Our university laboratory studies how people who have lost the left arm above the elbow control a powered arm. We need a left research prosthetic arm, from elbow to fingers, that we build and program ourselves, two a year.

1. Movement: the elbow bends at least 110°. The wrist turns at least a full turn, at 60°/s with an empty hand. The five digits close within 3 s, and the thumb can stand opposite the fingers or press on the index finger's side.
2. Lifting: 0.7 kg in the hand, forearm level, at 30°/s.
3. Holding: every posture stays without power. The locked elbow carries a 5 kg bag in the hand, 18 N m at the elbow.
4. Grip: at least 3 N at each fingertip. It must grasp a 60 mm cylinder and a 70 mm ball.
5. Size: at most 1.7 kg with battery, 460 mm from elbow axis to fingertip, and 100 mm across the forearm with its controls.
6. Mounting: our sockets and test stand end in a collar 57 mm across, with four M3 screws on a 38 mm circle and an open middle 30 mm wide and 25 mm deep. The wearer's other hand sets the arm's rotation about the upper arm, which then holds 5 N m.
7. Power: its own 7.2 V battery, 2 hours' work, charged in the arm.
8. Control: an on-board computer that we program and command by wireless. One blow on a stop cuts the motors but leaves the computer running.
9. The hand comes off without tools, and gives way when twisted too hard.
10. Use is indoors and dry. The hand is soft outside and closed to dust and crumbs.
11. We replace a battery or a finger ourselves with hand tools.
12. Cost matters moderately: a mid-priced instrument.
13. We have a university workshop with machine tools, printers, welding and an electronics bench, and suppliers for castings, sheet metal, gears, mouldings, heat treatment, plating and circuit boards.

# The design

The heaviest demand is the bag, not the lift. At 18 N m the elbow must stand still with no current. The lift is milder: 0.7 kg at 330 mm is 2.3 N m, and about 1.1 kg of forearm and hand centred near 200 mm adds 2.2 N m. I therefore need about 4.5 N m moving and 18 N m locked.

**An elbow that holds by itself**

A worm as the last stage gives both. The alternative is spur gears with a brake. Replacing the worm's 42:1 takes two more pairs at about 6.5:1 each, and the brake has to fit beside them in a barrel 50 mm inside. The worm needs neither. Its lead angle is atan(0.8/10) = 4.6°, so the wheel cannot drive it while friction stays above about 0.075.

A 20 x 30 mm motor lies parallel to the worm in the elbow housing. Two spur stages, 64:12 and 56:12, bring the total to 1045:1. At 39 % efficiency, 0.014 N m from the motor gives 5.7 N m for short runs; I rate it at 5.5. The 4.5 N m lift takes about 2.1 A of the motor's 6 A stall current, so the speed falls from 74°/s to about 48°/s.

Locked, the worm feels 18 N m / 16.8 mm = 1,071 N. Two thrust bearings rated at 1.6 kN static take it into a milled aluminium frame. Two 3 mm dowels in the frame's foot pass the thrust to a ledge of the housing, close to the pivot. The bronze wheel is pinned to a 10 mm steel shaft. Each 3 mm heavy-duty spring pin bears 6.3 kN in double shear, so the pair holds 63 N m.

Open in front, the yoke would let a finger touch the wheel and be drawn into the worm. One printed guard closes it behind and below, and a second one in front. Their outer radius is 20.6 mm, and between the side bars the forearm's shell stays more than 25 mm from the pivot, so the front guard is clear at every bend. The slot left between it and the gear frame is 4 mm high, too low for a finger.

From the shaft to the wrist I weigh a load-bearing shell against metal bars. Screwed to a metal pivot by two M3 screws 24 mm apart on each side, a 2.4 mm nylon wall would see 9 N m / 24 mm = 375 N per screw, or 52 MPa in bearing. That is beyond printed nylon. Two stainless bars of 12 x 3 mm see 9 N m / 72 mm³ = 125 MPa, against a yield of about 205. The bars carry the load; shell, cover and cuff enclose the arm and hold its electronics. The bars step inward by 9 mm each to reach the narrower wrist ring.

Above the elbow, the turntable is a cork disc between two plates. A disc spring presses it with 970 N. At a mean radius of 21.6 mm and an assumed friction of 0.33 it holds 6.9 N m.

**A wrist without an end stop**

For two arms a year I buy the wrist rotator: 96 g, 13.5 rpm, with a coaxial plug of four bands on its axis. Power and data reach the hand through that plug, so no cable winds up. A drive of my own would still need those sliding contacts.

The hand snaps on with two sprung latches in a groove that runs all round. Twelve ball plungers, in six pairs, transmit the twist and slip at an estimated 2.8 N m. Six would slip at 1.4 N m, less than the 2.2 N m of a 5 kg bag 45 mm off the wrist axis. The price is the push to snap the hand on: about 100 N with the balls over their dimples, 12 x 8.5 N, and up to 170 N between them, 12 x 14 N. All twelve balls drop in at every 60°. Turned 18° to either side of that, only six do, and the hand slips at about 1.4 N m. A hand that is put on or has slipped to such a place must be turned on to the full catch before it carries a bag. Because the groove is continuous, a hand that has slipped stays latched. Squeezing both buttons by 2 mm frees it.

**Where the finger motors go**

Motors in the forearm would pull ropes through a wrist that turns endlessly, and the ropes would twist. Motors in the palm run out of length: from the palm base to the little finger's knuckle block there are 25 mm, and the gearmotor is 32 mm long. So each digit carries its own 10 mm gearmotor in its first segment. A mitre pair turns a worm that walks round a fixed bronze wheel of 25 teeth. This locks a grasp without current, as at the elbow.

The output is 0.05 N m x 25 x 0.31 = 0.39 N m, rated at 0.38. The fingertip curls one to one with the knuckle, so a straight finger's effective lever is 67 + 27 = 94 mm, and the pad presses with 4 N. The speed is 190 rpm / 25, or 45°/s.

The curl comes from a 0.8 mm steel rope wound on equal rounds at knuckle and tip. A rigid link would also work, but it would pass a blow on the fingertip straight into the joint pins. The rope only pulls, so a tip that is knocked inward folds, and a spring straightens it again. At 90° the finger's housing lands on the toe of its knuckle block, so an empty fist does not stall against the rope.

The thumb has the same drive, on a carrier that a sixth motor turns through 90°. Lugs on the palm frame stop the carrier at both ends, which keeps a push there out of the turning gears. Its pinion slips on a tolerance ring under a knock.

**Making two a year**

Covers, digit housings and fingertips are complex, lightly loaded shapes, so they are printed in nylon powder. The flat electronics tray is filament-printed ABS. The elbow housing, rings and frames are turned or milled aluminium, with the stronger 7075 grade for the palm frame, knuckle blocks and thumb carrier. Worms are hardened, polished steel on hobbed bronze wheels. The glove needs moulds even at this volume. I divide it into eleven pieces that can leave their cores, bond them edge to edge and roll the whole on.

**Power, leads and assembly**

Two 18650 cells sit under the forearm, below the motor controller and power board, with the computer on top. The drives are limited to 4.5 A for the elbow, 0.8 A for the wrist and 2.7 A for the hand, 8 A together. The stop opens the drive rail and leaves the logic rails on.

The elbow's leads cross the pivot in a loop, tied to the gear frame at one end and gripped by the tray at the other. This keeps bending away from the solder joints. The loop runs outside the front guard: with the arm straight it needs 78 mm from tie to tray, and has at least 81 mm. How the leads wear on the guard is to be tested.

The hand is built first, digit by digit. In the arm, the gear frame goes into the housing before the wheel and shaft, and the two guards close the yoke after them. Every lead to the two lower boards is connected before the computer covers them. The battery leaves through a door with two screws. A finger comes off with two screws and a plug, once the glove and covers are off.

**Check against the brief**

- Elbow bend: met, 125° against 110°, between solid stops, with 3 mm between the top cover and the collar.
- Wrist: endless turning is met. It makes 81°/s free; the speed with the hand on is to be tested.
- Digits: 90° takes 2.0 s unloaded. The time inside the glove is to be tested. The thumb's two positions are met, one at each end of its 90° turn.
- Lift: by calculation 4.5 N m against 5.5 for short lifts, at about 48°/s. The heavier mass estimate below, with its extra 0.17 kg in the hand, adds 0.55 N m and leaves about a tenth; to be tested once forearm and hand are weighed.
- Holding: to be tested. The elbow's thrust bearings, pins and bars have margin under a centred bag. The bronze wheel's teeth take the same 1,071 N, and their root stress must be worked out before release. Self-locking depends on friction, and the wrist and the thumb's rotation have no worm, only the friction of their gearheads. The cork is loaded 18 N m / 970 N = 19 mm off centre, so the turntable's plates part on one side. How far, and what the cork's edge then bears, must be calculated; it may take a stronger disc spring. The wrist's bearing and latches still need a test under the bag. Each finger takes 49 N / 4 = 12 N of it, for which worm, rope and the rope's nylon seat are still to be checked. A 5 kg bag 45 mm off the wrist axis makes 49 N x 45 mm = 2.2 N m, and the plungers slip at 2.8 N m by estimate while all twelve balls are in their dimples. Without friction that is only 12 x 10 N x 17 mm = 2.0 N m, so the coupling needs stronger plungers if it slips below 2.2 on test. More than 57 mm off the axis, the bag still turns the hand until it hangs nearer. Whether the rotator's gearhead holds and survives 2.8 N m has to be tested.
- Grip: to be tested. The fingertip force is 4 N by calculation, before the glove takes its share, and both grasps need a trial.
- Mass: my budget is 1.31 kg and a piece-by-piece estimate is nearer 1.48 kg. Both are under 1.7 kg; to be weighed.
- Size: met, 410 mm of 460 to the straight index fingertip and 87 mm of 100 across with the stop button.
- Mounting: the screw circle is met, four M3 on 38 mm, and the stud rises 18 mm into the collar's 25. The 6.9 N m of friction is to be tested.
- Run time: 20 Wh usable / 10 W = 2.0 h, with no reserve. It holds only while the drives average 2.4 W; to be tested. Charging in the arm is met, through a socket in the forearm's floor.
- Computer, wireless and stop: met, for the Raspberry Pi has Wi-Fi and a 5 V rail that the stop leaves on.
- Hand removal: met without tools, as 2 mm at each button clears the claw's 1.4 mm hold. The slip torque is to be tested.
- Soft, closed hand: met while the hand is on the arm, for the glove is open only at its cuff. Off the arm, the coupling's latch slots are open to dust, so a soft vinyl cap, 51 mm in bore and 25 mm deep, must come with each hand and be pushed over its whole rim. It isn't in the model yet, and its bore has to be checked against the 56 mm across the glove's latch blisters.
- Replacing battery and finger: met, with two screws for the battery's door, and two for a finger once the glove and covers are off.
- Cost: not costed; to be added up before release.

Weak spots remain. Digits and wrist have no position sensors, so a digit is switched off once it stalls. The worms have no manual release, so a grasp stays shut if power fails, even round someone's hand. Each digit needs a release that can be worked by hand through the glove. This need is missed: the room for a release has to be worked out, the model that follows has none, and no arm may be built from it before one is in.

design.py (build123d, millimetres) builds the pieces and their assembly, and ends with product, the parts list, where each made piece names the folder of its shop programs. Its other words: bodies: what moves as one, the first standing still; joins: how the copies of a body hold; joints: a tree, each at 0 in the pose drawn; stops: copies that meet at the end of a range; couples: gears, screws, belts and cables; springs: their two ends; cables: drawn only; order: each copy with the way it comes from, and how far; show: about six seconds of the product at work; stands: false if it is held, hung or bolted down; mounted: what a wall, door or bench holds; slings: cloth or cord fast to two bodies; bends: pressed aside as the other moves; yearly: how many are made in a year; spec: the ratings, loads, sizes and flows of such a product; drives: what moves each axis; tools: tool points with their payload. Part 1 of 4:

FILE: design.py
"""Research prosthetic arm, left: electric elbow, wrist rotator and a five-digit hand, with its computer in the forearm."""
import functools
import math
from bisect import bisect
from itertools import accumulate

from build123d import *


X, Y, Z = Vector(1, 0, 0), Vector(0, 1, 0), Vector(0, 0, 1)
PITCH = {2: 0.4, 2.5: 0.45, 3: 0.5, 4: 0.7, 5: 0.8, 8: 1.25}
CLEARANCE = {2: 2.4, 2.5: 2.9, 3: 3.4, 4: 4.5, 5: 5.5}
THREAD_DEPTH = {"frame": 6.5, "coupling": 5, "post": 6, "foot": 4.6, "guard": 4.2}  # of the blind ones
SUNK_HEAD = 2.24  # a countersunk head, in thread diameters
TIGHT, RUNS, LEAD_IN = 0.02, 0.04, 0.3  # a pressed shaft is so much over its hole, a running one so much under
GLUED = 0.1  # play of a pin that is bonded into nylon
MOTOR_FLAT, MOTOR_SHAFT_D, BONDED = 0.7, 2, 0.03  # motor shafts have a flat, and their gears are bonded on
HOB_OVER, WORM_HRC = 1.2, 50  # a worm wheel's hob is so much larger than its worm, which is hardened, polished and greased

# ---- Pose and ranges
AXIS_Z = 38
ELBOW_BENT, ELBOW_RANGE = 61, 125
FINGER_BENT, FINGER_RANGE = 15, 90
THUMB_ANGLE, THUMB_RANGE, THUMB_TURN, THUMB_TIP_BENT = 76, 74, 90, 8  # unturned, the thumb closes on the side of the index finger

# ---- Elbow: x forward, y along the pivot, z up the upper arm, from the pivot's middle
HOUSING_D, HOUSING_BORE, HOUSING_TOP, HOUSING_FLOOR, BORE_FLOOR = 56, 53, 45.5, 13, 12.8
BARREL_BORE, BARREL_TOP = 50, 37.5  # below the base plate's lugs the wall is thicker, to carry the worm's thrust past the windows
GEAR_ROOM_ANGLE, GEAR_ROOM_R = 56, 6  # a relief in the barrel's rear, for the spur gears
CHEEK_Y, BOSS_R, BUSH_D = 20, 12, 12
REAR_CUT, FRONT_CUT = 30, 20  # where the cheeks' slopes leave the barrel
WINDOW_ANGLE, WINDOW_W, WINDOW_Z, NOTCH_TOP = -30, 18, (31, 42), 24
WALL_SCREW_ANGLES, WALL_SCREW_Z, WALL_SCREW_HOLE = (-100, -80, 80, 100), 41, 2.6  # close holes, for the screws work in shear
PLATE_D, BASE_T, SPIGOT_H, SPIGOT_BORE = 58, 3, 1.5, 49
LUG_Y, LUG_W, LUG_BOTTOM = 22, 16, 38
FRICTION_T, FRICTION_D, FRICTION_BORE = 0.5, 54, 30
TOP_D, TOP_T, TOP_PCD = 57, 3, 38
BASE_TOP = HOUSING_TOP + BASE_T
TOP_FACE = BASE_TOP + FRICTION_T + TOP_T
STUD_D, STUD_L, STUD_THREAD, STUD_HEAD, STUD_HEAD_T, STUD_FLATS = 8, 24.5, 18.5, 13, 1.5, 10
STUD_POCKET = (STUD_HEAD + 1, STUD_FLATS + 0.1)
NUT_D, NUT_H, NUT_FLATS = 12, 5, 11
DISC_SPRING_T, DISC_SPRING_H = 0.9, 1  # pressed from 1.25 it gives 970 N, and the cork holds 7 N m
ELBOW_MODULE, ELBOW_TEETH, ELBOW_WORM_D = 0.8, 42, 10  # single start, lead angle 4.6 degrees: it locks itself
WORM_Z = (ELBOW_MODULE * ELBOW_TEETH + ELBOW_WORM_D) / 2
WORM_HALF, WORM_HUB, WORM_HUB_D, WORM_SHAFT_D, WORM_PIN_Z = 6, 2.5, 7.4, 4, -7.2
WHEEL_W, WHEEL_WEB, WHEEL_RIM_BORE, WHEEL_HUB_D, HUB_Y = 14, 5, 27, 15, (-18.9, 11.9, 18.9)  # the wheel's hub and the stop lever fill the yoke
WHEEL_PINS_Y, WHEEL_PIN_D = (-15.5, -10), 3  # together they shear at 63 N m, three and a half times the rated load
WHEEL_D, WHEEL_WRAP = 36, 3.2  # the teeth wrap round the worm so far from the middle
WHEEL_HOLES, WHEEL_HOLE_D, WHEEL_HOLE_PCD = 6, 4.5, 21
LEDGE_Y, LEDGE_Z, LEVER_R, LEVER_FLAT, LEVER_PIN_D = 12.5, 9.3, 8.8, (4, 12), 3  # the lever's two flats meet a ledge on the far cheek
SENSOR_Y, SENSOR_D, SENSOR_PITCH, SENSOR_L, MAGNET = 17, 4, 0.5, 12, (2, 2)  # the home switch sees a magnet in the lever as the arm comes straight
THRUST_BORE, THRUST_D, THRUST_H, SHIM_T, SMALL_BUSH_D, FRAME_WALL = 6, 12, 4.5, 0.5, 5.5, 4  # the shim is chosen to take up the worm's end play
FRAME_REAR, FRAME_FRONT = -WORM_HALF - WORM_HUB - THRUST_H, WORM_HALF + WORM_HUB + THRUST_H + SHIM_T  # the inner faces of the gear frame's walls
FRAME_BOTTOM, FRAME_NEAR, FRAME_RAIL, FRAME_FAR, FRAME_SHOULDER = 16.4, -15, 7.5, 14.5, 31
FRAME_FOOT_Y, FRAME_FOOT_Z, FRAME_FOOT_R, SENSOR_ROOM = 19.5, (BORE_FLOOR + 0.2, 22), 5.5, 7  # the frame's foot stands just over the ledge, round the home switch
FRAME_SCREWS = [(x, (FRAME_RAIL + FRAME_FAR) / 2) for x in (-13.5, 0, 13.5)]
FRAME_DOWELS = [(x, (LEDGE_Y + FRAME_FOOT_Y) / 2) for x in (-13, 13)]  # they take the worm's thrust from the foot straight into the ledge
FRAME_DOWEL, DOWEL_PROUD = (3, 10), 3.5
EAR_ROOT, EAR_END, EAR_H, EAR_HOLE = -11, -14, 6, 3  # the motor's leads are tied to an ear of the front wall, so that their loop neither bends nor pulls the solder joints
TIE_Y, TIE_Z, TIE_W, TIE_T, TIE_HEAD = -8, FRAME_BOTTOM + EAR_H / 2, 2.5, 1, (4, 4.5)
TIED_Y, TIED_H = (-9.3, -11.1, -13), 1.7  # where the three leads lie on the ear, and how flat the tie draws them
MOTOR_D, MOTOR_L, MOTOR_AT, MOTOR_BOSS, MOTOR_PCD = 20, 30, (-9, 35.2), 6, 14
ENCODER_D, ENCODER_L = 12, 3
PINION_TEETH, PINION_SHIFT, FIRST_MODULE, FIRST_TEETH, SECOND_MODULE, SECOND_TEETH = 12, 0.4, 0.3, 64, 0.4, 56
GEAR_HRC = 50  # the fast spur gears are hardened
FIRST_W, SECOND_W, MOTOR_PINION_W, FIRST_X, SECOND_X = 2.2, 2.9, 2.5, -22.8, -20.2  # the gears' widths and rear faces
IDLER_BORE, IDLER_SEAT, IDLER_L, IDLER_HEAD, IDLER_STUB = 3, 4, 5.6, 0.8, 2.5
SHAFT_D, SHAFT_SQUARE, CAP_THREAD = 10, 7, 9
BAR_Y, BAR_T, BAR_W, BAR_EYE, BAR_KNEE, BAR_BEND, BAR_RADIUS, TAIL_Y, BAR_END = 28.5, 3, 12, 24, 141, 12, 3, 19.5, 213  # behind the eye
BAR_SCREWS, TAIL_SCREWS = (60, 84), (189.5, 197)  # for the shell, and for the wrist ring
CAP_D, CAP_T = 22, 3
GUARD, GUARD_T, GUARD_TOP, GUARD_FRONT = [(10, 20.6), (CHEEK_Y, 17.8), (25, 13.6)], 1.6, 26, -45  # radii along the pivot: one guard closes the yoke behind and below, another in front, and they take a knock to the cheeks
GUARD_SCREW_Y, GUARD_SCREW_UP = 22.2, 4  # in the cheeks' slopes

# ---- Forearm: x from the elbow axis, z from the wrist axis. Rows: x, y0, y1, z0, z1, fullness above and below, widest line
FOREARM = [(15, -35.5, 35.5, -30, 34, (3, 2.7), 0), (57, -36, 36, -30, 34.5, (3, 2.7), 0), (125, -35.5, 35.5, -29, 34.5, (3, 2.6), 0), (150, -33.5, 33.5, -27, 32, (2.7, 2.3), 0),
           (176, -29.5, 29.5, -26, 29, (2.3, 2.1), 0), (202, -26.5, 26.5, -26, 27, (2, 2), 0), (222, -26, 26, -26, 26, (2, 2), 0), (242, -26, 26, -26, 26, (2, 2), 0)]
WALL, SEAM_Z, SEAM_GAP, LIP_T, LIP_L, LIP_X, LIP_Y = 2.4, 15, 0.2, 1.4, 3, (65, 118), 31.7
CHEEK_EDGE = [(17, SEAM_Z), (17, -6), (21, -18), (34, -40)]
SHELL_END, COVER_START, COVER_END, CUFF_END = 176, 57.5, 201, 239
COLLAR_ROOM = TOP_D + 6  # at the flexion stop the cover's rear edge stays outside this, round the socket's collar
BELLY_X, BELLY_W, BELLY_R = (53.5, 128.5), 48, 7  # to take two standard cells
DOOR_T, DOOR_SCREWS, DOOR_EAR, DOOR_RAIL = 2, [(52.5, 0), (129.5, 0)], 9, (1.5, 3.5)  # the belly's floor is the battery's door
DOOR_Z, DOOR_SEAT, DOOR_PAD, DOOR_PAD_X = DOOR_T - AXIS_Z, 0.2 - AXIS_Z, (8, 22, 1.5), 28  # two foam pads, squeezed by a third, hold the pack against the tray
SIDE_SEAT, SIDE_BORE, SIDE_WASHER = 33.7, 10, (3.2, 9, 0.8)
LOW_SCREW_X, LOW_SCREW_Z, LOW_LUG, LOW_FLOOR = 155, -13, 24.5, 26.5  # into the tray's lugs; the last is the floor under the screw's head
CUFF_SCREW_X, CUFF_SCREW_R, CUFF_SCREW_ANGLES = 190, 25.1, (215, 325)
TAB_X, TAB_R, TAB_W, TAB_TOP = (168, 194), 17.5, 7, -8.8  # the shell's two tabs, which the cuff is screwed to
POSTS, POST_D, POST_TOP, POST_SEAT = [(153, -13), (153, 13)], 9, 6, 2.6
TRAY_Z, TRAY_T, TRAY_EDGE = -16, 2, [(57, 27.2), (143, 27.2), (151, LOW_LUG), (158.5, LOW_LUG), (163, 17)]
TRAY_SCREWS = [(x, y) for x in (62, 112) for y in (-24.2, 24.2)]
TAPPING_D, TAPPING_L, PILOT_D = 2.2, 6.5, 1.7
BOARD_Z, BOARD_T = -11, 1.6
CONTROLLER, CONTROLLER_X, CONTROLLER_HOLES = (48, 42), 82, (42, 36)
POWER_BOARD, POWER_X, POWER_HOLES = (38, 42), 127, (32, 36)
POWER_PLUGS = {"battery": (6.5, -9), "controller": (-8.2, 18), "switch": (0.2, 18.2), "stop": (15, -4.5), "hand": (15, 7.5), "computer": (-15.8, 7), "serial": (-15.8, -7), "charge": (-2.9, -7.4)}
WIRE_PITCH, WIRE_HOLE, HEAVY_WIRE, MOTOR_WIRE, ENCODER_LEAD = 5.4, 1.6, 2.2, 1.8, 2.2  # AWG 18 and AWG 20 in silicone, and five thin cores
PIN_PITCH, HEADER_H, PIN_H, PI_HEADER, CONTROLLER_HEADER = 2.54, 8.5, 6, (32.5, 24.5), (19, 0)  # two-row pin headers, and their middles
PI, PI_END, PI_Z, PI_T, PI_HOLES, PI_EDGE = (85, 56), 145, 6.4, 1.4, (58, 49), 3.5  # Raspberry Pi 3 B: four M2.5 holes on 58 x 49
PI_SCREWS = [(PI_END - PI_EDGE - k * PI_HOLES[0], s * PI_HOLES[1] / 2) for k in (0, 1) for s in (-1, 1)]
BOARD_SCREWS = [(x + i * w / 2, j * h / 2) for x, (w, h) in ((CONTROLLER_X, CONTROLLER_HOLES), (POWER_X, POWER_HOLES)) for i in (-1, 1) for j in (-1, 1)]
BATTERY, BATTERY_X, WELL_PLAY = (68, 37, 19), 91, 0.4  # two 18650 cells side by side
XT30, XT30_AT = (10, 5.2, 10), (131, 3, -18.9)  # each half of the battery's plug
CRADLE_PLAY, CRADLE_WALL, CRADLE_LIP = 0.2, 1.6, 1.3  # the plug lies loose ahead of the pack, which shuts it in, and follows it out on its leads
COMB_X, COMB_Z, COMB_LEADS = (51.5, 54.5), -5, [(-7.5, MOTOR_WIRE), (-12.5, MOTOR_WIRE), (-18, ENCODER_LEAD)]  # grips the elbow's leads
STOP_D, STOP_AT, STOP_PANEL, STOP_DEPTH, STOP_HEAD, STOP_RISE, STOP_NUT = 16, (44, -16.5), (30.5, 33), 16, 25, 18, (17.5, 3)
BUTTON_D, BUTTON_DEPTH, SWITCH_AT, FLOOR_PANEL = 12, 23, (43, -9), (-30.65, -27)
JACK_D, JACK_DEPTH, JACK_AT, JACK_NUT = 8, 13, (43, 8), (11, 2)  # the charger's socket, for a plug 5.5 x 2.1

# ---- Wrist
RING_D, RING_REAR, RING_FRONT, RING_TAIL, RING_LUG_W, RING_PLAY = 47, 214.5, 239.5, 185.5, 17, 0.2  # two grooved lugs reach back to the side bars
LOCK_D, LOCK_PITCH, LOCK_L, LOCK_RELIEF, LOCK_FLANGE, LOCK_FLANGE_T, LOCK_BORE, RING_THREAD = 44, 0.75, 4.2, 1.3, 46.4, 2.2, 38.6, 3.2
BEARING_X, BEARING_BORE, BEARING_SEAT, BEARING_D, BEARING_W, SNAP_WIRE, SPACER_BORE = 228.5, 30, 30.014, 42, 7, 2, 39.4  # the seat is m5
ROTATOR_X, ROTATOR_FLANGE, ROTATOR_STEPS, DOG_R, DOG_D, PLUG_D, PLUG_END = 221.5, 3, [(36, 21.5), (28, 33.5), (22, 55.5)], 9.5, 4, 6, 243
ROTATOR_REAR = ROTATOR_X - ROTATOR_STEPS[-1][1]
ROTATOR_PLUGS, ROTATOR_PLUG = {2: (-3.5, -3), 4: (2, 2.5)}, (2, 3.5, 4, 4)  # by count of pins; then pitch, thickness, and length in and out of the socket
WRIST_REAR, WRIST_NECK, WRIST_D, WRIST_BORE, WRIST_FLOOR = 224.5, 33, 38, 24, 231  # the socket that takes the hand
# Two sprung latches catch in a groove that runs all round, so the hand stays on however far it slips; squeezing both buttons lets it go.
CLAW_X, CLAW_R, CLAW_PLAY, GROOVE_D = (236, 238.8, 239.6), 13.4, 0.05, 29  # the lead-in's ends and the catching face
LATCH_W, LATCH_PLAY, LATCH_TRAVEL, LATCH_LEG, LATCH_ARM, LATCH_WINDOW, LATCH_ANGLES = 5, 0.1, 2, (7.95, 11.1), (244.4, 246.4), 13, (90, 270)
BUTTON_R, BUTTON_END, HEEL_END, BUTTON_PLAY = (20, 27), 250.6, 251.8, 0.3  # the button stands through a notch of the palm base, in whose bore its heel stops
LATCH_SPRING, LATCH_SPRING_X, LATCH_SPRING_L, LATCH_RING_BORE = (0.4, 3, 11, 12.5), 248.2, 10, 20  # wire, outside, coils and free length: 3.3 N, and 5.9 N pressed
PLUNGERS, PLUNGER_PAIR, PLUNGER_R, PLUNGER_D, PLUNGER_L, BALL_D, BALL_OUT = 12, 9, 17, 4, 9, 2.5, 0.7  # in pairs, each so many degrees off the pair's middle; at 10 N each in their dimples the hand slips at 2.8 N m
HAND_X, HAND_PLAY, COUPLING_LIP, COUPLING_END, COUPLING_RECESS = 242.5, 0.05, 1, 250.5, (26, 4)
SOCKET_D, SOCKET_X = 12, (WRIST_FLOOR + 0.3, 246.5)
CUP_D, CUP_BORE, CUP_FLOOR, PALM_X = 50.4, 46, 255.5, 261.5
CUP_SCREW_X, CUP_SCREW_R, CUP_SCREW_ANGLES = 247.2, 25.1, (30, 150, 210, 330)

# ---- Digits: x along the first segment, z toward the back of the hand, from the knuckle's spindle
DIGIT_MODULE, DIGIT_TEETH, DIGIT_WORM_D = 0.5, 25, 6  # single start, lead angle 4.8 degrees; the bronze teeth shear at 4.5 N m, over five times the stall
WORM_X = -(DIGIT_MODULE * DIGIT_TEETH + DIGIT_WORM_D) / 2
DIGIT_WORM_HALF, DIGIT_WORM_BORE, DIGIT_WHEEL_W, DIGIT_WHEEL_D, LOWER_JOURNAL = 3.8, 3, 4, 14, 3.5
POINT_Z, POINT_EDGE, POINT_SCREW_L, POINT_DOG, POINT_BOSS = 8.6, 0.55, 8, 1, (1.5, 13.2)  # in a grasp the worm's thrust goes through its shaft's point into a set screw
SPINDLE_D, LOCK_PIN_D, LOCK_PIN_R, LOCK_PIN_ANGLE = 3, 2, 3.9, -40
LOCK_PIN = (LOCK_PIN_R * math.cos(math.radians(LOCK_PIN_ANGLE)), LOCK_PIN_R * math.sin(math.radians(LOCK_PIN_ANGLE)))
BEVEL_MODULE, BEVEL_TEETH, BEVEL_BACK, BEVEL_FACE, BEVEL_HUB = 0.4, 16, 6.1, 1.4, 5
TUBE_Z, GEARMOTOR_D, GEARMOTOR_L, TURN_MOTOR_L, GEARMOTOR_SHAFT = 12, 10, 32, 35.5, 6.4
NOSE_D, NOSE_PITCH, NOSE_L = 8, 0.5, 2.4  # the bevel passes this thread, so a motor screws in and out with its bevel on
BRACKET_W, BRACKET_REAR, BRACKET_FACE, BRACKET_TOP, BRACKET_ARM, BRACKET_WALL, BRACKET_ROUND, LUG_R = 11.4, -14.4, -0.5, 17.2, 2, 1.3, 7.3, 2.8
WINDOW_HALF = DIGIT_WORM_HALF + 0.05
ARM_Z = WINDOW_HALF + BRACKET_ARM
FORK_W, FORK_REAR, FORK_TOP, FACE_T = 8.2, -6.2, 7.2, 2.5
BLOCK_W, HEAD_W, HEAD_R, BLOCK_FRONT, BLOCK_BOTTOM, BLOCK_BASE, BLOCK_STEP, BLOCK_TAIL, BLOCK_SEAT = 11, 8, 4.9, 3.8, -9, -6.2, -16.5, -22.5, -3.5
BLOCK_SCREW_X, BLOCK_SCREW_Y, BLOCK_SINK = -19.5, 2.55, 3.2
TENON_W, TENON_H, GUIDE_T = 9, 1.6, 1.8  # each block's tenon lies between two guides of the palm frame
ROOT_W, TUBE_W, TUBE_Z0, TUBE_Z1, ROOT_END, SLEEVE_T = 14, 12.6, 5.4, 18.3, 8, 0.7
TOE_X, STOP_PAD, CREASE = TUBE_Z0, (ROOT_END - 1.5, 9), 1.2  # at 90 degrees the housing lies on the block's toe, so a stall doesn't load the rope, and the tip is still free
FINGER_L, THUMB_L, FINGER_EYE, THUMB_EYE, EYE_W, TONGUE_W, TONGUE_R = 40, 44, 6.4, 7.6, 14.4, 8.4, HEAD_R
GROOVE_Y, GROOVE_W, GROOVE_Z = 3, 1.6, (6.3, 9.5)  # ways for the rope and the motor's lead, which lie open under the knuckle
# A steel rope winds on the knuckle's head and off the tip's tongue, of equal radius. Its second stop is swaged on while a jig holds the finger straight.
CORD_D, CORD_HOLE, CORD_STOP, BLOCK_CORD, TIP_CORD, TIP_CORD_L = 0.8, 1, (2, 1.6), (-5.5, 3.6), (5.4, -0.6), 3
TIP_STOP, TIP_STOP_Y = (2.5, 1.6), 3.4  # a fingertip's grasp pulls 50 N, 13 MPa on this sleeve's nylon seat
ANCHOR_R, ANCHOR_ANGLE, HOOK_AT, HOOK_PIN_D, SPRING_D = 4.2, 40, (17, -2), 1.5, 2.5
ANCHOR = (ANCHOR_R * math.cos(math.radians(ANCHOR_ANGLE)), ANCHOR_R * math.sin(math.radians(ANCHOR_ANGLE)))
FINGERTIP = [(4, -6, 6, -4.9, 5.6, 2.4), (11, -5.9, 5.9, -5.5, 5.1, 2.4), (19, -5.4, 5.4, -7.1, 2.9, 2.3), (27, -5, 5, -9.3, 0.2, 2.2), (33, -4.8, 4.8, -11.8, -2.6, 2.1), (40, -4.5, 4.5, -13.6, -4.8, 2)]
THUMB_TIP = [(4, -6.9, 6.9, -7.2, 7, 2.4), (14, -6.5, 6.5, -7.2, 5.4, 2.4), (26, -5.8, 5.8, -7.8, 3, 2.2), (34, -5.4, 5.4, -8.6, 1.4, 2.1), (41, -5, 5, -9, 0.4, 2)]
STRETCH = 0.15  # the skins are moulded so much under what they cover
TIP_DOME, PAD_T, FINGER_PAD, THUMB_PAD = 4.5, 1, (20.5, 34), (15, 35)
EYE_ROUND, SLEEVE_SEAM = 2, 19  # the skin lies on rounded eyes, and its seam so far before the middle pin
# The skin's inside, from the palm to the seam. Rows: x, half width, z0, z1, corner radii above and below, and the section's turn about the spindle
FINGER_ROOT = [(4.5, 7.15, -9.6, 21.6, 2.5, 2.5, 0), (6, 7.15, -9.2, 21.5, 2.6, 2.6, 0), (11.5, 7, -0.5, 20.2, 4.8, 3.6, FINGER_BENT)]
THUMB_ROOT = [*[(x, 8.4, -11, z, 6, 4.4, THUMB_ANGLE - 90) for x, z in ((-20, 24.4), (-8, 23.6), (0, 21.4))], (10, 7.3, 0, 19.1, 6, 4, 0)]

# ---- Palm: x from the elbow axis, y toward the back of the hand, z toward the thumb. Rows: x, y0, y1, z0, z1, corner radius
KNUCKLES, KNUCKLE_Y, FINGER_PITCH, INDEX_Z = (329, 327, 318, 309), -5, 17, 28
FINGER_Z = [INDEX_Z - k * FINGER_PITCH for k in range(4)]
PALM = [(HAND_X, -26.2, 26.2, -26.2, 26.2, 26), (262, -26.2, 26.2, -26.2, 26.2, 26), (286, -16.8, 20.4, -31, 31.6, 8), (311, -15.4, 17.8, -31.8, 36.8, 5), (345, -15.4, 17.8, -31.8, 36.8, 5)]
SKIN_T, COVER_T, COVER_SEAM, SKIN_REACH, HOOD_REACH, KNUCKLE_SWEEP = 1, 1.4, 1.5, FINGER_ROOT[0][0], 3, 19.9
BOOT_END, BLISTER_D = 301, 9.8  # the thumb's boot ends here; a blister lies over each latch button
STRIP_X, STRIP_Y, STRIP_Z, STRIP_RISE, STRIP_T = (293, 336), (-8, -3.5, 10.5), 35.5, 3.5, 2
THUMB_PIVOT, THUMB_AXIS_Z, THUMB_ROOM, THUMB_BAY, THUMB_POST_T, THUMB_PIN_DEPTH = (288, 35.5), 14.5, 12, 298.5, 6.4, 4.2
TURN_MODULE, SECTOR_TEETH, TURN_PINION_TEETH, SECTOR_HALF, TURN_GEAR_W, TURN_MOTOR_ANGLE = 0.5, 56, 18, 45, 3, -71
TURN_DISTANCE = TURN_MODULE * (SECTOR_TEETH + TURN_PINION_TEETH) / 2
TURN_MOTOR_AT = (KNUCKLE_Y + TURN_DISTANCE * math.cos(math.radians(TURN_MOTOR_ANGLE)), THUMB_AXIS_Z + TURN_DISTANCE * math.sin(math.radians(TURN_MOTOR_ANGLE)))
SECTOR_JOURNAL, SECTOR_STUB, SECTOR_HUB_R, CROSS_PIN_X = 6, 5, 4.5, 265
TURN_HUB_D, TURN_HUB_FLANGE, SLIP_D, NOSE_ROOM = 4, (6, 0.6), 5, 3.4  # the pinion's hub runs in the palm base; a tolerance ring lets a knocked thumb slip at 0.55 N m
HAND_DOWEL = (2, 8)
# The carrier's leg meets a lug of the palm frame at each end of its turn, so a push on the thumb doesn't pass through the sector: 30 N at the tip is 20 MPa on a lug
TURN_LUG_X, BACK_LUG_Y, BACK_LUG_Z, FRONT_LUG_Y = 294.4, 3, (22, 27), (-13.5, -9.3)
CARRIER_X, CARRIER_REAR, CARRIER_Z, CARRIER_WALL_TOP, CARRIER_LEG, CARRIER_W, CARRIER_SHOULDER = (261.7, 298.2), 268, (8, 12), 18.5, 292.6, 14.4, 287
CARRIER_SLOT_Z, CARRIER_NECK_Z = THUMB_PIVOT[1] - 9, THUMB_PIVOT[1] - 6.1
THUMB_PLATE_T, THUMB_PLATE_SCREWS, THUMB_PLATE_Z = 1, (274, 283), 10
THUMB_PLATE_HOLES = [(277, 23), (278, 29), (283, 19), (284, 25), (285, 31)]
FRAME_Y, SPINE_Y, RIB_Y, HAND_BOARD_Y, HAND_BOARD_T = (KNUCKLE_Y + BLOCK_SEAT, -4.5), -1.5, 4, 9, 1.2
GUSSET_X = 286  # from here the palm frame widens into the neck that carries two fingers and the thumb's pin
FOOT_X, FOOT_SCREWS, FOOT_DOWELS = 269, [(-5.5, -10), (-5.5, -18), (5.5, -15)], [(-5.5, -14), (6, -11.5)]
LEAD_HOLE, LEAD_BORE = (14.5, -3, 12), 10  # the supply's plug passes its bush
HAND_POSTS, HAND_POST_D, BACK_SEAT = [(272, -12), (290, -12), (302, 22)], 5.2, 14
PALM_SCREWS, PALM_SEAT = [(272, -3), (288, -4)], -11.5
HAND_BOARD = [(268.5, -15.5), (295, -15.5), (295, 4), (306, 4), (306, 26), (283, 26), (283, 19), (263, 19), (263, 4), (272, 4), (272, -8.2), (268.5, -8.2)]
HAND_PLUGS = {"index": (302.5, 14.5), "middle": (302.5, 8), "ring": (291.5, 0.7), "little": (291.5, -5.5), "thumb": (276, 15.5), "turn": (281, -12), "supply": (276.2, -2.3)}


# ======== Sketch and feature helpers
def on(point, way, across=None):
    """A place whose z axis runs along way."""
    return Plane(point, x_dir=across, z_dir=way).location


def polar(radius, angle):
    return radius * math.cos(math.radians(angle)), radius * math.sin(math.radians(angle))


def outline(*corners):
    """A face through corners (u, v), or (u, v, radius) where a corner is rounded."""
    points, edges, ends = [Vector(c[0], c[1]) for c in corners], [], []
    for k, corner in enumerate(corners):
        here, radius = points[k], corner[2] if len(corner) > 2 else 0
        back, ahead = (points[k - 1] - here).normalized(), (points[(k + 1) % len(points)] - here).normalized()
        half = math.acos(max(-1, min(1, back.dot(ahead)))) / 2
        ends.append([here + way * radius / math.tan(half) for way in (back, ahead)])
        if radius:
            edges.append(Edge.make_three_point_arc(ends[-1][0], here + (back + ahead).normalized() * (radius / math.sin(half) - radius), ends[-1][1]))
    edges += [Edge.make_line(a[1], b[0]) for a, b in zip(ends, ends[1:] + ends[:1]) if (a[1] - b[0]).length > 1e-6]
    return Face(Wire(edges))


def wrapped(*circles):
    """A face stretched round circles (u, v, radius), given counter-clockwise; radius 0 is a corner."""
    lines = []
    for (u, v, r), (p, q, s) in zip(circles, circles[1:] + circles[:1]):
        out = math.atan2(q - v, p - u) - math.acos((r - s) / math.hypot(p - u, q - v))
        way = Vector(math.cos(out), math.sin(out))
        lines.append((Vector(u, v) + way * r, Vector(p, q) + way * s))
    arcs = [Edge.make_tangent_arc(a[1], a[1] - a[0], b[0]) for a, b in zip(lines, lines[1:] + lines[:1]) if (a[1] - b[0]).length > 1e-6]
    return Face(Wire([Edge.make_line(*line) for line in lines] + arcs))


def slab(face, low, high, axis="y"):
    """A face drawn in (x, z), (y, z) or (x, y), carried from low to high along the third axis."""
    plane, way = {"x": (Plane.YZ.offset(low), X), "y": (Plane.XZ.offset(-low), Y), "z": (Plane.XY.offset(low), Z)}[axis]
    return Solid.extrude(plane * face, way * (high - low))


def block(xs, ys, zs):
    return Solid.make_box(abs(xs[1] - xs[0]), abs(ys[1] - ys[0]), abs(zs[1] - zs[0]), Plane((min(xs), min(ys), min(zs))))


def rod(at, way, diameter, length):
    return Solid.make_cylinder(diameter / 2, length, Plane(at, z_dir=way))


def turned(profile):
    """The half section (radius, z) of a round piece, to be revolved about z."""
    return Plane.XZ * outline(*profile)


def hole(at, way, diameter, depth):
    add(rod(at, way, diameter, depth), mode=Mode.SUBTRACT)


def lead_in(at, way, diameter, size=LEAD_IN):
    add(Solid.make_cone(diameter / 2 + size, diameter / 2 - size, 2 * size, Plane(at, z_dir=way)), mode=Mode.SUBTRACT)


def seat(at, way, diameter, depth, size=LEAD_IN):
    hole(at, way, diameter, depth)
    lead_in(at, way, diameter, size)


def dowel_hole(at, way, diameter, depth):
    """A blind hole, reamed tight, with its drilled hole a little deeper."""
    seat(at, way, diameter - TIGHT, depth, diameter / 10)
    hole(at, way, diameter - 0.2, depth + 0.6)


def d_bore(low, high):
    add(rod((0, 0, low), Z, MOTOR_SHAFT_D, high - low) & block((-2, MOTOR_FLAT), (-2, 2), (low, high)), mode=Mode.SUBTRACT)


def d_flat(low, high):
    add(block((MOTOR_FLAT - BONDED / 2, 2), (-2, 2), (low, high)), mode=Mode.SUBTRACT)


def tapped(at, way, size, depth):
    """A blind thread, with its core hole three pitches deeper."""
    hole(at, way, size, depth)
    hole(at, way, size - PITCH[size], depth + 3 * PITCH[size])


def countersunk(at, way, size, depth):
    head = SUNK_HEAD * size / 2
    hole(at, way, CLEARANCE[size], depth)
    add(Solid.make_cone(head + 0.5, 0.5, head, Plane(Vector(at) - Vector(way) * 0.5, z_dir=way)), mode=Mode.SUBTRACT)


def counterbored(floor, way, diameter, depth, bore, reach=20):
    hole(floor, way, diameter, depth)
    hole(floor, -Vector(way), bore, reach)


# ======== Gears
def flank(module, count, shift, backlash, rim=None):
    """Radii from root to tip, each with half the tooth's angle there; 20 degree involute. A worm wheel's teeth end at its rim."""
    angle, pitch = math.radians(20), module * count / 2
    base, root, tip = pitch * math.cos(angle), pitch + module * (shift - 1.25), pitch + module * (shift + 1)
    half = (module * (math.pi / 2 + 2 * shift * math.tan(angle)) - backlash) / (2 * pitch) + math.tan(angle) - angle
    low, tip = (root, min(tip, rim / 2)) if rim else (max(base, root), tip)
    rolled = lambda r: math.acos(min(1, base / r))
    rows = [(r, half - math.tan(rolled(r)) + rolled(r)) for r in (low, (low + tip) / 2, tip)]
    return [(root, rows[0][1])] * (root < low - 1e-6) + rows


def teeth(module, count, shift=0.0, rim=None):
    """A spur gear's outline with a tooth on +x."""
    rows, edges, step = flank(module, count, shift, backlash(module), rim), [], 2 * math.pi / count
    for k in range(count):
        up, down = ([Vector(r * math.cos(k * step + s * a), r * math.sin(k * step + s * a)) for r, a in rows] for s in (-1, 1))
        for side in (up, down):
            edges += [Edge.make_line(*side[:2])] * (len(rows) > 3) + [Edge.make_three_point_arc(*side[-3:])]
        edges += [Edge.make_line(up[-1], down[-1]), Edge.make_line(down[0], up[0].rotate(Axis.Z, 360 / count))]
    return Face(Wire(edges))


def backlash(module):
    return round(0.06 * module, 2)


def lead_angle(module, worm_d):
    return math.degrees(math.atan(module / worm_d))


def throat(worm_d, z):
    """How far a worm wheel's teeth move outward at z from its middle, to wrap round the worm."""
    radius = HOB_OVER * worm_d / 2
    return radius - math.sqrt(radius**2 - z**2)


def throated_rim(module, count, worm_d, width, wrap, rim):
    """Adds the teeth of a wheel for a right-hand worm, about z = 0; beyond wrap they run straight to the faces."""
    def outline_at(z):
        wire = teeth(module, count, throat(worm_d, min(abs(z), wrap)) / module, rim).outer_wire()
        return wire.moved(Location((0, 0, z), (0, 0, math.degrees(z / worm_d * 2 / count))))
    add(Solid.make_loft([outline_at(k * wrap / 2) for k in range(-2, 3)]))
    if width > 2 * wrap:
        add([Solid.make_loft([outline_at(s * wrap), outline_at(s * width / 2)], ruled=True) for s in (-1, 1)])


def worm_groove(module, worm_d, half_length):
    """Cuts a right-hand single start whose groove crosses +x at z = 0."""
    lead, slope = math.pi * module, math.tan(math.radians(20))
    half = lambda r: lead / 4 + backlash(module) / 2 + (r - worm_d / 2) * slope
    root, out = worm_d / 2 - 1.25 * module, worm_d / 2 + 1.2 * module
    section = turned([(root, -half(root)), (out, -half(out)), (out, half(out)), (root, half(root))])
    turn = Solid.sweep(section, Wire([Edge.make_helix(lead, lead, worm_d / 2)]), is_frenet=True)
    count = math.ceil(half_length / lead + 0.5)
    for k in range(-count, count):
        add(turn.moved(Pos(0, 0, k * lead)), mode=Mode.SUBTRACT, clean=False)


# ======== Lofted bodies
def section(x, y0, y1, z0, z1, n, mid):
    """The outline across x: y0 to y1 wide at height mid, z0 to z1 high; n, above and below, is 2 for an ellipse and more for a fuller one."""
    y, half, edges = (y0 + y1) / 2, (y1 - y0) / 2, []
    for high, power in zip((z1 - mid, z0 - mid), n):
        turns = [k * math.pi / 200 for k in range(201)]
        fine = [(y + half * math.copysign(abs(math.cos(t)) ** (2 / power), math.cos(t)), mid + high * abs(math.sin(t)) ** (2 / power) * (0 < k < 200)) for k, t in enumerate(turns)]
        run = [0, *accumulate(math.dist(a, b) for a, b in zip(fine, fine[1:]))]
        spots = [(bisect(run, s := run[-1] * k / 12) - 1, s) for k in range(1, 12)]
        points = [fine[0], *([a + (b - a) * (s - run[i]) / (run[i + 1] - run[i]) for a, b in zip(fine[i], fine[i + 1])] for i, s in spots), fine[-1]]
        ways = [Vector(0, 0, way * high).normalized() * (run[-1] / 12) for way in (1, -1)]
        edges.append(Edge.make_spline([Vector(x, *p) for p in points], ways, parameters=list(range(13)), scale=False))
    return Wire(edges)


def trends(rows, steps):
    """How fast each size changes at each row, so that curves through the rows never overshoot them."""
    rates = [[(v - u) / h for u, v in zip(a, b)] for a, b, h in zip(rows, rows[1:], steps)]
    return [rates[0], *([2 * p * q / (p + q) if p * q > 0 else 0 for p, q in zip(a, b)] for a, b in zip(rates, rates[1:])), rates[-1]]


def even(rows, count):
    """Rows at even steps, on curves through the given ones."""
    steps = [math.hypot(b[0] - a[0], max(abs(v - u) for u, v in zip(a[1:5], b[1:5]))) for a, b in zip(rows, rows[1:])]
    slopes, out = trends(rows, steps), []
    for i in range(count):
        s, k = i * sum(steps) / (count - 1), 0
        while k < len(steps) - 1 and s > steps[k]:
            s, k = s - steps[k], k + 1
        t, h = s / steps[k], steps[k]
        out.append([(1 + 2 * t) * (1 - t) ** 2 * a + t * (1 - t) ** 2 * h * p + t * t * (3 - 2 * t) * b + t * t * (t - 1) * h * q for a, b, p, q in zip(rows[k], rows[k + 1], slopes[k], slopes[k + 1])])
    return out


def inset(row, wall):
    return (row[0], row[1] + wall, row[2] - wall, row[3] + wall, row[4] - wall)


@functools.cache
def forearm_body(wall=0.0):
    """The forearm's outer body, or what lies a wall's thickness inside it."""
    rows = even([(*inset(r, wall), *r[5], r[6]) for r in FOREARM], 16)
    return Solid.make_loft([section(*r[:5], r[5:7], r[7]) for r in rows])


def tip_rows(thumb, wall):
    """The sections of a fingertip or the thumb's tip with its round end; a negative wall lies outside it."""
    *rows, last = [(*inset(r, wall), r[5]) for r in (THUMB_TIP if thumb else FINGERTIP)]
    before = rows[-1]
    for f in (0.99, 0.9, 0.75, 0.55, 0.35, 0.15):
        t = (last[0] - TIP_DOME + (TIP_DOME - wall) * math.sqrt(1 - f * f) - before[0]) / (last[0] - before[0])
        x, y0, y1, z0, z1, n = (a + (b - a) * t for a, b in zip(before, last))
        rows.append((x, y0 * f, y1 * f, (z0 + z1 - (z1 - z0) * f) / 2, (z0 + z1 + (z1 - z0) * f) / 2, max(n, 2)))
    return [(*r, r[5]) for r in rows]


@functools.cache
def tip_body(thumb, wall=0.0):
    return Solid.make_loft([section(*r[:5], r[5:7], (r[3] + r[4]) / 2) for r in even(tip_rows(thumb, wall), 30)])


def rim(x, y0, y1, z0, z1, r, low, turn):
    """A rounded rectangle across x, turned about y, as the control points of its four corners; low is the lower corners' radius."""
    corners = [((y1, z1 - r), (y1, z1), (y1 - r, z1)), ((y0 + r, z1), (y0, z1), (y0, z1 - r)), ((y0, z0 + low), (y0, z0), (y0 + low, z0)), ((y1 - low, z0), (y1, z0), (y1, z0 + low))]
    return [[Vector(x, *p).rotate(Axis.Y, turn) for p in corner] for corner in corners]


def rim_face(x, y0, y1, z0, z1, r, low, turn):
    return (Plane.YZ.offset(x) * outline((y0, z0, low), (y1, z0, low), (y1, z1, r), (y0, z1, r))).rotate(Axis.Y, turn)


def flowing(rows):
    """A body through rounded rectangles, on curves that never overshoot them."""
    steps = [b[0] - a[0] for a, b in zip(rows, rows[1:])]
    slopes, faces = trends(rows, steps), [rim_face(*rows[0]), rim_face(*rows[-1])]
    for a, b, p, q, h in zip(rows, rows[1:], slopes, slopes[1:], steps):
        net = [rim(*r) for r in (a, [v + s * h / 3 for v, s in zip(a, p)], [v - s * h / 3 for v, s in zip(b, q)], b)]
        for k in range(4):
            faces.append(Face.make_bezier_surface([r[k] for r in net], [[1, math.sqrt(0.5), 1]] * 4))
            faces.append(Face.make_bezier_surface([[r[k - 1][2], r[k][0]] for r in net]))
    return Solid(Shell(faces)).fix()


@functools.cache
def palm_body(wall=0.0):
    """The gloved palm, round at the wrist and flat at the knuckles, or what lies inside it."""
    return flowing([(r[0] - wall * (k == 0), *inset(r, wall)[1:], r[5] - wall, r[5] - wall, 0) for k, r in enumerate(PALM)])


# ======== Elbow
def radial(angle):
    return Vector(*polar(1, angle))


WALL_SCREWS = [(radial(a) * HOUSING_D / 2 + Z * WALL_SCREW_Z, -radial(a)) for a in WALL_SCREW_ANGLES]
SLOPE_END = Vector(-HOUSING_D / 2 - 1, 0, REAR_CUT)
SLOPE_OUT = SLOPE_END.normalized().rotate(Axis.Y, -math.degrees(math.acos(BOSS_R / SLOPE_END.length)))  # square to the cheeks' rear slopes
GUARD_SCREWS = [SLOPE_OUT * BOSS_R + SLOPE_OUT.rotate(Axis.Y, 90) * GUARD_SCREW_UP + Y * s * GUARD_SCREW_Y for s in (-1, 1)]
FRONT_END = Vector(FRONT_CUT, 0, HOUSING_FLOOR)
FRONT_OUT = FRONT_END.normalized().rotate(Axis.Y, math.degrees(math.acos(BOSS_R / FRONT_END.length)))  # square to their front slopes
FRONT_SCREWS = [FRONT_OUT * BOSS_R - FRONT_OUT.rotate(Axis.Y, 90) * GUARD_SCREW_UP + Y * s * GUARD_SCREW_Y for s in (-1, 1)]


def housing_side():
    r = HOUSING_D / 2 + 1
    return wrapped((r, HOUSING_TOP, 0), (-r, HOUSING_TOP, 0), (-r, REAR_CUT, 0), (0, 0, BOSS_R), (FRONT_CUT, HOUSING_FLOOR, 0), (r, HOUSING_FLOOR, 0))


def housing_windows():
    w = WINDOW_W / 2
    return [outline(*[(u, v, 2) for u, v in ((-w, low), (w, low), (w, high), (-w, high))]) for low, high in (WINDOW_Z, (HOUSING_FLOOR - 5, NOTCH_TOP))]


def gear_room():
    arc = Edge.make_circle(HOUSING_BORE / 2 - GEAR_ROOM_R, start_angle=180 - GEAR_ROOM_ANGLE / 2, end_angle=180 + GEAR_ROOM_ANGLE / 2)
    with BuildSketch(mode=Mode.PRIVATE) as room:
        SlotArc(arc, 2 * GEAR_ROOM_R)
    return slab(room.face(), BORE_FLOOR, BARREL_TOP, "z")


def make_elbow_housing():
    with BuildPart() as housing:
        add(rod((0, 0, -BOSS_R - 1), Z, HOUSING_D, HOUSING_TOP + BOSS_R + 1))
        seat((0, 0, HOUSING_TOP), -Z, HOUSING_BORE, HOUSING_TOP - BARREL_TOP)
        hole((0, 0, BARREL_TOP), -Z, BARREL_BORE, BARREL_TOP - BORE_FLOOR)
        add(gear_room(), mode=Mode.SUBTRACT)
        add(slab(housing_side(), -HOUSING_D, HOUSING_D), mode=Mode.INTERSECT)
        add([block((-HOUSING_D, HOUSING_D), (-CHEEK_Y, y), (-BOSS_R - 1, z)) for y, z in ((CHEEK_Y, LEDGE_Z), (LEDGE_Y, HOUSING_FLOOR))], mode=Mode.SUBTRACT)
        hole((0, SENSOR_Y, LEDGE_Z), Z, SENSOR_D, BORE_FLOOR - LEDGE_Z)
        for x, y in FRAME_DOWELS:
            seat((x, y, BORE_FLOOR), -Z, FRAME_DOWEL[0] + TIGHT, BORE_FLOOR - LEDGE_Z)
        for window in housing_windows():
            add(slab(window, BARREL_BORE / 2 - 3, HOUSING_D, "x").rotate(Axis.Z, WINDOW_ANGLE), mode=Mode.SUBTRACT)
        hole((0, -HOUSING_D, 0), Y, BUSH_D, 2 * HOUSING_D)
        for at, way in WALL_SCREWS:
            hole(at, way, WALL_SCREW_HOLE, 3)
        for at in GUARD_SCREWS:
            tapped(at, -SLOPE_OUT, 2, THREAD_DEPTH["guard"])
        for at in FRONT_SCREWS:
            tapped(at, -FRONT_OUT, 2, THREAD_DEPTH["guard"])
    return housing.part


def guard_body(rows, wall):
    """Round the pivot and up to the barrel, with which it is flush."""
    side = lambda radius: wrapped((0, REAR_CUT, 0), (wall - HOUSING_D / 2 - 4, REAR_CUT, 0), (0, 0, radius - wall)).outer_wire()
    rows = [(-y, radius) for y, radius in rows[::-1]] + rows
    return Solid.make_loft([Plane.XZ.offset(-y) * side(radius) for y, radius in rows], ruled=True) & rod((0, 0, -HOUSING_D), Z, HOUSING_D - 2 * wall, 2 * HOUSING_D)


def make_elbow_guard():
    with BuildPart() as guard:
        add(guard_body(GUARD, 0))
        add(guard_body(GUARD[:-1], GUARD_T), mode=Mode.SUBTRACT)
        add(slab(housing_side(), -HOUSING_D, HOUSING_D), mode=Mode.SUBTRACT)
        front = outline((0, 0), polar(HOUSING_D, GUARD_FRONT), (HOUSING_D, HOUSING_D), (-HOUSING_D, HOUSING_D), (-HOUSING_D, GUARD_TOP), (0, GUARD_TOP))
        add(slab(front, -HOUSING_D, HOUSING_D), mode=Mode.SUBTRACT)
        for at in GUARD_SCREWS:
            counterbored(at + SLOPE_OUT * GUARD_T, -SLOPE_OUT, CLEARANCE[2], GUARD_T, 4.6)
    return guard.part


def make_front_guard():
    between = block((0, HOUSING_D), (0.2 - CHEEK_Y, LEDGE_Y - 0.2), (-HOUSING_D, HOUSING_FLOOR - 0.5))  # here it reaches up to the gear frame
    with BuildPart() as guard:
        add(guard_body(GUARD, 0))
        add(guard_body(GUARD[:-1], GUARD_T), mode=Mode.SUBTRACT)
        add(slab(housing_side(), -HOUSING_D, HOUSING_D).cut(between), mode=Mode.SUBTRACT)
        front = outline((0, 0), polar(HOUSING_D, GUARD_FRONT + 1), (HOUSING_D, HOUSING_D), (0, HOUSING_D))
        add(slab(front, -HOUSING_D, HOUSING_D), mode=Mode.INTERSECT)
        for at in FRONT_SCREWS:
            counterbored(at + FRONT_OUT * GUARD_T, -FRONT_OUT, CLEARANCE[2], GUARD_T, 4.6)
    return guard.part


BASE_PROFILE = [(0, BASE_TOP), (PLATE_D / 2 - 0.3, BASE_TOP), (PLATE_D / 2, BASE_TOP - 0.3), (PLATE_D / 2, HOUSING_TOP), (HOUSING_BORE / 2 - 0.05, HOUSING_TOP), (HOUSING_BORE / 2 - 0.05, LUG_BOTTOM + 0.5), (HOUSING_BORE / 2 - 0.55, LUG_BOTTOM), (0, LUG_BOTTOM)]


def make_base_plate():
    with BuildPart() as plate:
        revolve(turned(BASE_PROFILE), Axis.Z)
        lugs = [block((-LUG_W / 2, LUG_W / 2), (s * LUG_Y, s * PLATE_D), (0, HOUSING_TOP)) for s in (-1, 1)]
        add(rod((0, 0, 0), Z, PLATE_D, HOUSING_TOP - SPIGOT_H).fuse(rod((0, 0, 0), Z, SPIGOT_BORE, HOUSING_TOP) & block((-PLATE_D, PLATE_D), (-LUG_Y, LUG_Y), (0, HOUSING_TOP))).cut(*lugs), mode=Mode.SUBTRACT)
        with BuildSketch(Plane.XY.offset(HOUSING_TOP)):  # the stud's head lies in it and can't turn
            RectangleRounded(*STUD_POCKET, 1.5)
        extrude(amount=STUD_HEAD_T, mode=Mode.SUBTRACT)
        hole((0, 0, 0), Z, STUD_D + 0.1, BASE_TOP)
        for x, y in FRAME_SCREWS:
            countersunk((x, y, BASE_TOP), -Z, 3, BASE_T)
        for at, way in WALL_SCREWS:
            hole(at, way, 2.5, 7)
    return plate.part


def make_friction_disc():
    with BuildPart() as disc:
        with BuildSketch():
            Circle(FRICTION_D / 2)
            Circle(FRICTION_BORE / 2, mode=Mode.SUBTRACT)
        extrude(amount=FRICTION_T)
    return disc.part


TOP_HOLES = [polar(TOP_PCD / 2, 45 + 90 * k) for k in range(4)]


def make_top_plate():
    with BuildPart() as plate:
        add(rod((0, 0, 0), Z, TOP_D, TOP_T))
        hole((0, 0, 0), Z, STUD_D + 0.1, TOP_T)
        for x, y in TOP_HOLES:  # M3, for the socket's collar or the test stand
            hole((x, y, 0), Z, 3, TOP_T)
    return plate.part


STUD_PROFILE = [(0, STUD_L), (STUD_D / 2 - 0.8, STUD_L), (STUD_D / 2, STUD_L - 0.8), (STUD_D / 2, STUD_HEAD_T), (STUD_HEAD / 2, STUD_HEAD_T), (STUD_HEAD / 2, 0), (0, 0)]


def make_stud():
    with BuildPart() as stud:  # ISO metric M8
        revolve(turned(STUD_PROFILE), Axis.Z)
        Box(STUD_HEAD + 1, STUD_FLATS, 3 * STUD_L, mode=Mode.INTERSECT)
    return stud.part


NUT_PROFILE = [(STUD_D / 2, NUT_H), (NUT_D / 2 - 0.5, NUT_H), (NUT_D / 2, NUT_H - 0.5), (NUT_D / 2, 0), (STUD_D / 2, 0)]


def make_round_nut():
    with BuildPart() as nut:
        revolve(turned(NUT_PROFILE), Axis.Z)
        for s in (-1, 1):  # flats for a spanner
            add(block((-NUT_D, NUT_D), (s * NUT_FLATS / 2, s * NUT_D), (NUT_H / 2, NUT_H)), mode=Mode.SUBTRACT)
        hole((NUT_D / 2, 0, NUT_H / 2), -X, 2, NUT_D / 2)  # a set screw keeps the turntable from undoing it
    return nut.part


MOTOR_SCREWS = [(MOTOR_AT[0], MOTOR_AT[1] + s * MOTOR_PCD / 2) for s in (-1, 1)]


def idler_centre():
    """Where the idler meshes with both the motor's pinion and the worm shaft's gear: (y, z)."""
    first, second = FIRST_MODULE * (PINION_TEETH + FIRST_TEETH) / 2, SECOND_MODULE * (PINION_TEETH + SECOND_TEETH) / 2
    span, toward = math.dist(MOTOR_AT, (0, WORM_Z)), math.atan2(MOTOR_AT[1] - WORM_Z, MOTOR_AT[0])
    y, z = polar(second, math.degrees(toward - math.acos((span**2 + second**2 - first**2) / (2 * span * second))))
    return y, WORM_Z + z


IDLER_AT = idler_centre()

def make_gear_frame():
    rear, front = FRAME_REAR - FRAME_WALL, FRAME_FRONT + FRAME_WALL
    (sole, instep), room = FRAME_FOOT_Z, SENSOR_ROOM / 2
    ear = [(EAR_ROOT, FRAME_BOTTOM + EAR_H, 5.5), (EAR_END, FRAME_BOTTOM + EAR_H, 1), (EAR_END, FRAME_BOTTOM, 1)]
    with BuildPart() as frame:
        add(slab(outline((FRAME_NEAR, HOUSING_TOP), (FRAME_NEAR, WORM_Z + 5, 4), (-5, FRAME_BOTTOM, 4), (FRAME_FAR, FRAME_BOTTOM), (FRAME_FAR, HOUSING_TOP)), rear, FRAME_REAR, "x"))
        add(block((FRAME_REAR, front), (FRAME_RAIL, FRAME_FAR), (FRAME_BOTTOM, HOUSING_TOP)))
        add(slab(outline((FRAME_FAR, FRAME_BOTTOM), (FRAME_FAR, HOUSING_TOP), (FRAME_RAIL, HOUSING_TOP), (FRAME_RAIL, FRAME_SHOULDER, 5.5), *ear), FRAME_FRONT, front, "x"))
        add(slab(outline((FRAME_RAIL, sole), (HOUSING_D, sole), (HOUSING_D, instep), (FRAME_FAR, instep, FRAME_FOOT_R), (FRAME_FAR, HOUSING_TOP), (FRAME_RAIL, HOUSING_TOP)), rear, front, "x"))
        add(slab(outline((-HOUSING_D, FRAME_FOOT_Y), (-room, FRAME_FOOT_Y), (-room, FRAME_FAR, 3), (room, FRAME_FAR, 3), (room, FRAME_FOOT_Y), (HOUSING_D, FRAME_FOOT_Y), (0, HOUSING_D)), 0, HOUSING_TOP, "z"), mode=Mode.SUBTRACT)
        add(rod((0, 0, 0), Z, BARREL_BORE - 1, HOUSING_TOP), mode=Mode.INTERSECT)  # the foot's corners clear the barrel
        seat((rear, 0, WORM_Z), X, SMALL_BUSH_D, front - rear)
        lead_in((front, 0, WORM_Z), -X, SMALL_BUSH_D)
        seat((front, TIE_Y, TIE_Z), -X, EAR_HOLE, FRAME_WALL)
        hole((rear, *MOTOR_AT), X, MOTOR_BOSS + 0.05, FRAME_WALL)
        seat((rear, *IDLER_AT), X, IDLER_STUB, FRAME_WALL, 0.1)
        for at in MOTOR_SCREWS:
            countersunk((rear, *at), X, 2, FRAME_WALL)
        for x, y in FRAME_SCREWS:
            tapped((x, y, HOUSING_TOP), -Z, 3, THREAD_DEPTH["frame"])
        for x, y in FRAME_DOWELS:
            dowel_hole((x, y, FRAME_FOOT_Z[0]), Z, FRAME_DOWEL[0], FRAME_DOWEL[1] - DOWEL_PROUD)
    return frame.part


def make_lead_tie():
    top = FRAME_FRONT + FRAME_WALL + TIED_H
    with BuildPart() as tie:
        with BuildSketch(Plane.XY.offset(TIE_Z)):
            inside = outline((FRAME_FRONT, EAR_END), (top, EAR_END, 0.8), (top, TIE_Y - TIE_T / 2, 0.8), (FRAME_FRONT, TIE_Y - TIE_T / 2))
            add(inside)
            offset(amount=TIE_T)
            add(inside, mode=Mode.SUBTRACT)
        extrude(amount=TIE_W / 2, both=True)
        with Locations((FRAME_FRONT, EAR_END - TIE_T, TIE_Z)):  # the head lies behind the ear
            Box(TIE_HEAD[0], TIE_HEAD[1], TIE_HEAD[1], align=(Align.MAX, Align.MIN, Align.CENTER))
    return tie.part


def worm_blank(module, worm_d, half, bore, end_d):
    tip = worm_d / 2 + module
    return [(bore / 2, half - 0.2), (bore / 2 + 0.2, half), (end_d / 2, half), (tip, half - tip + end_d / 2), (tip, tip - end_d / 2 - half), (end_d / 2, -half), (bore / 2, -half)]


def worm_end(s, wall):
    """From the thread's end outward: the hub, and the spigot that carries a thrust bearing."""
    shoulder, end, spigot = s * (WORM_HALF + WORM_HUB), wall - s * 0.3, (THRUST_BORE - TIGHT) / 2
    return [(WORM_HUB_D / 2, shoulder), (spigot, shoulder), (spigot, end - s * 0.2), (spigot - 0.2, end), (WORM_SHAFT_D / 2 + 0.2, end), (WORM_SHAFT_D / 2, end - s * 0.2)]


ELBOW_WORM_PROFILE = worm_end(1, FRAME_FRONT)[::-1] + worm_blank(ELBOW_MODULE, ELBOW_WORM_D, WORM_HALF, WORM_SHAFT_D, WORM_HUB_D)[2:-1] + worm_end(-1, FRAME_REAR)


def make_elbow_worm():
    with BuildPart() as worm:
        revolve(turned(ELBOW_WORM_PROFILE), Axis.Z)
        worm_groove(ELBOW_MODULE, ELBOW_WORM_D, WORM_HALF)
        hole((0, -WORM_HUB_D, WORM_PIN_Z), Y, 1.5, 2 * WORM_HUB_D)
    return worm.part


def stepped(*steps, edge=0.2, point=None):
    """The half section of a shaft from its top down: steps are (diameter, top z), then the bottom z; point is a larger chamfer on top."""
    *rounds, bottom = steps
    points = [p for (d, top), end in zip(rounds, [r[1] for r in rounds[1:]] + [bottom]) for p in ((d / 2, top), (d / 2, end))]
    (r0, top), r1, point = points[0], points[-1][0], point or edge
    return [(0, top), (r0 - point, top), (r0, top - point), *points[1:-1], (r1, bottom + edge), (r1 - edge, bottom), (0, bottom)]


WORM_SHAFT_PROFILE = stepped((WORM_SHAFT_D - RUNS, FRAME_FRONT + FRAME_WALL), (WORM_SHAFT_D + TIGHT, SECOND_X + SECOND_W), SECOND_X)


def make_elbow_worm_shaft():
    with BuildPart() as shaft:
        revolve(turned(WORM_SHAFT_PROFILE), Axis.Z)
        hole((0, -WORM_SHAFT_D, WORM_PIN_Z), Y, 1.5, 2 * WORM_SHAFT_D)
    return shaft.part


def spur_gear(module, count, shift, width, bore=None):
    with BuildPart() as gear:
        extrude(teeth(module, count, shift), width, Z)
        if bore:
            seat((0, 0, width), -Z, bore, width)
        else:
            d_bore(0, width)
    return gear.part


def make_motor_pinion():
    return spur_gear(FIRST_MODULE, PINION_TEETH, PINION_SHIFT, MOTOR_PINION_W)


def make_idler_gear():
    return spur_gear(FIRST_MODULE, FIRST_TEETH, -PINION_SHIFT, FIRST_W, IDLER_SEAT)


def make_worm_shaft_gear():
    return spur_gear(SECOND_MODULE, SECOND_TEETH, -PINION_SHIFT, SECOND_W, WORM_SHAFT_D)


def make_idler_pinion():
    with BuildPart() as pinion:
        extrude(Plane.XY.offset(FIRST_W) * teeth(SECOND_MODULE, PINION_TEETH, PINION_SHIFT), IDLER_L - FIRST_W, Z)
        add(rod((0, 0, 0), Z, IDLER_SEAT + TIGHT, FIRST_W))
        hole((0, 0, 0), Z, IDLER_BORE, IDLER_L)
    return pinion.part


IDLER_PIN_PROFILE = stepped((IDLER_STUB + TIGHT, FRAME_REAR - 0.2), (IDLER_BORE - RUNS, FRAME_REAR - FRAME_WALL), (IDLER_SEAT, FIRST_X - 0.1), FIRST_X - 0.1 - IDLER_HEAD)


def make_idler_pin():
    with BuildPart() as pin:
        revolve(turned(IDLER_PIN_PROFILE), Axis.Z)
    return pin.part


WHEEL_HOLE_SPOTS = [polar(WHEEL_HOLE_PCD / 2, 360 * (k + 0.5) / WHEEL_HOLES) for k in range(WHEEL_HOLES)]


def make_elbow_wheel():
    with BuildPart() as wheel:
        throated_rim(ELBOW_MODULE, ELBOW_TEETH, ELBOW_WORM_D, WHEEL_W, WHEEL_WRAP, WHEEL_D)
        for s in (-1, 1):
            hole((0, 0, s * WHEEL_WEB / 2), Z * s, WHEEL_RIM_BORE, WHEEL_W)
        add(rod((0, 0, HUB_Y[0]), Z, WHEEL_HUB_D, HUB_Y[1] - HUB_Y[0]))
        with Locations(*WHEEL_HOLE_SPOTS):
            Cylinder(WHEEL_HOLE_D / 2, WHEEL_W, mode=Mode.SUBTRACT)
        for end, inward in zip(HUB_Y, (Z, -Z)):
            seat((0, 0, end), inward, SHAFT_D, abs(end))
        for y in WHEEL_PINS_Y:
            hole((-WHEEL_HUB_D, 0, y), X, WHEEL_PIN_D, 2 * WHEEL_HUB_D)
    return wheel.part
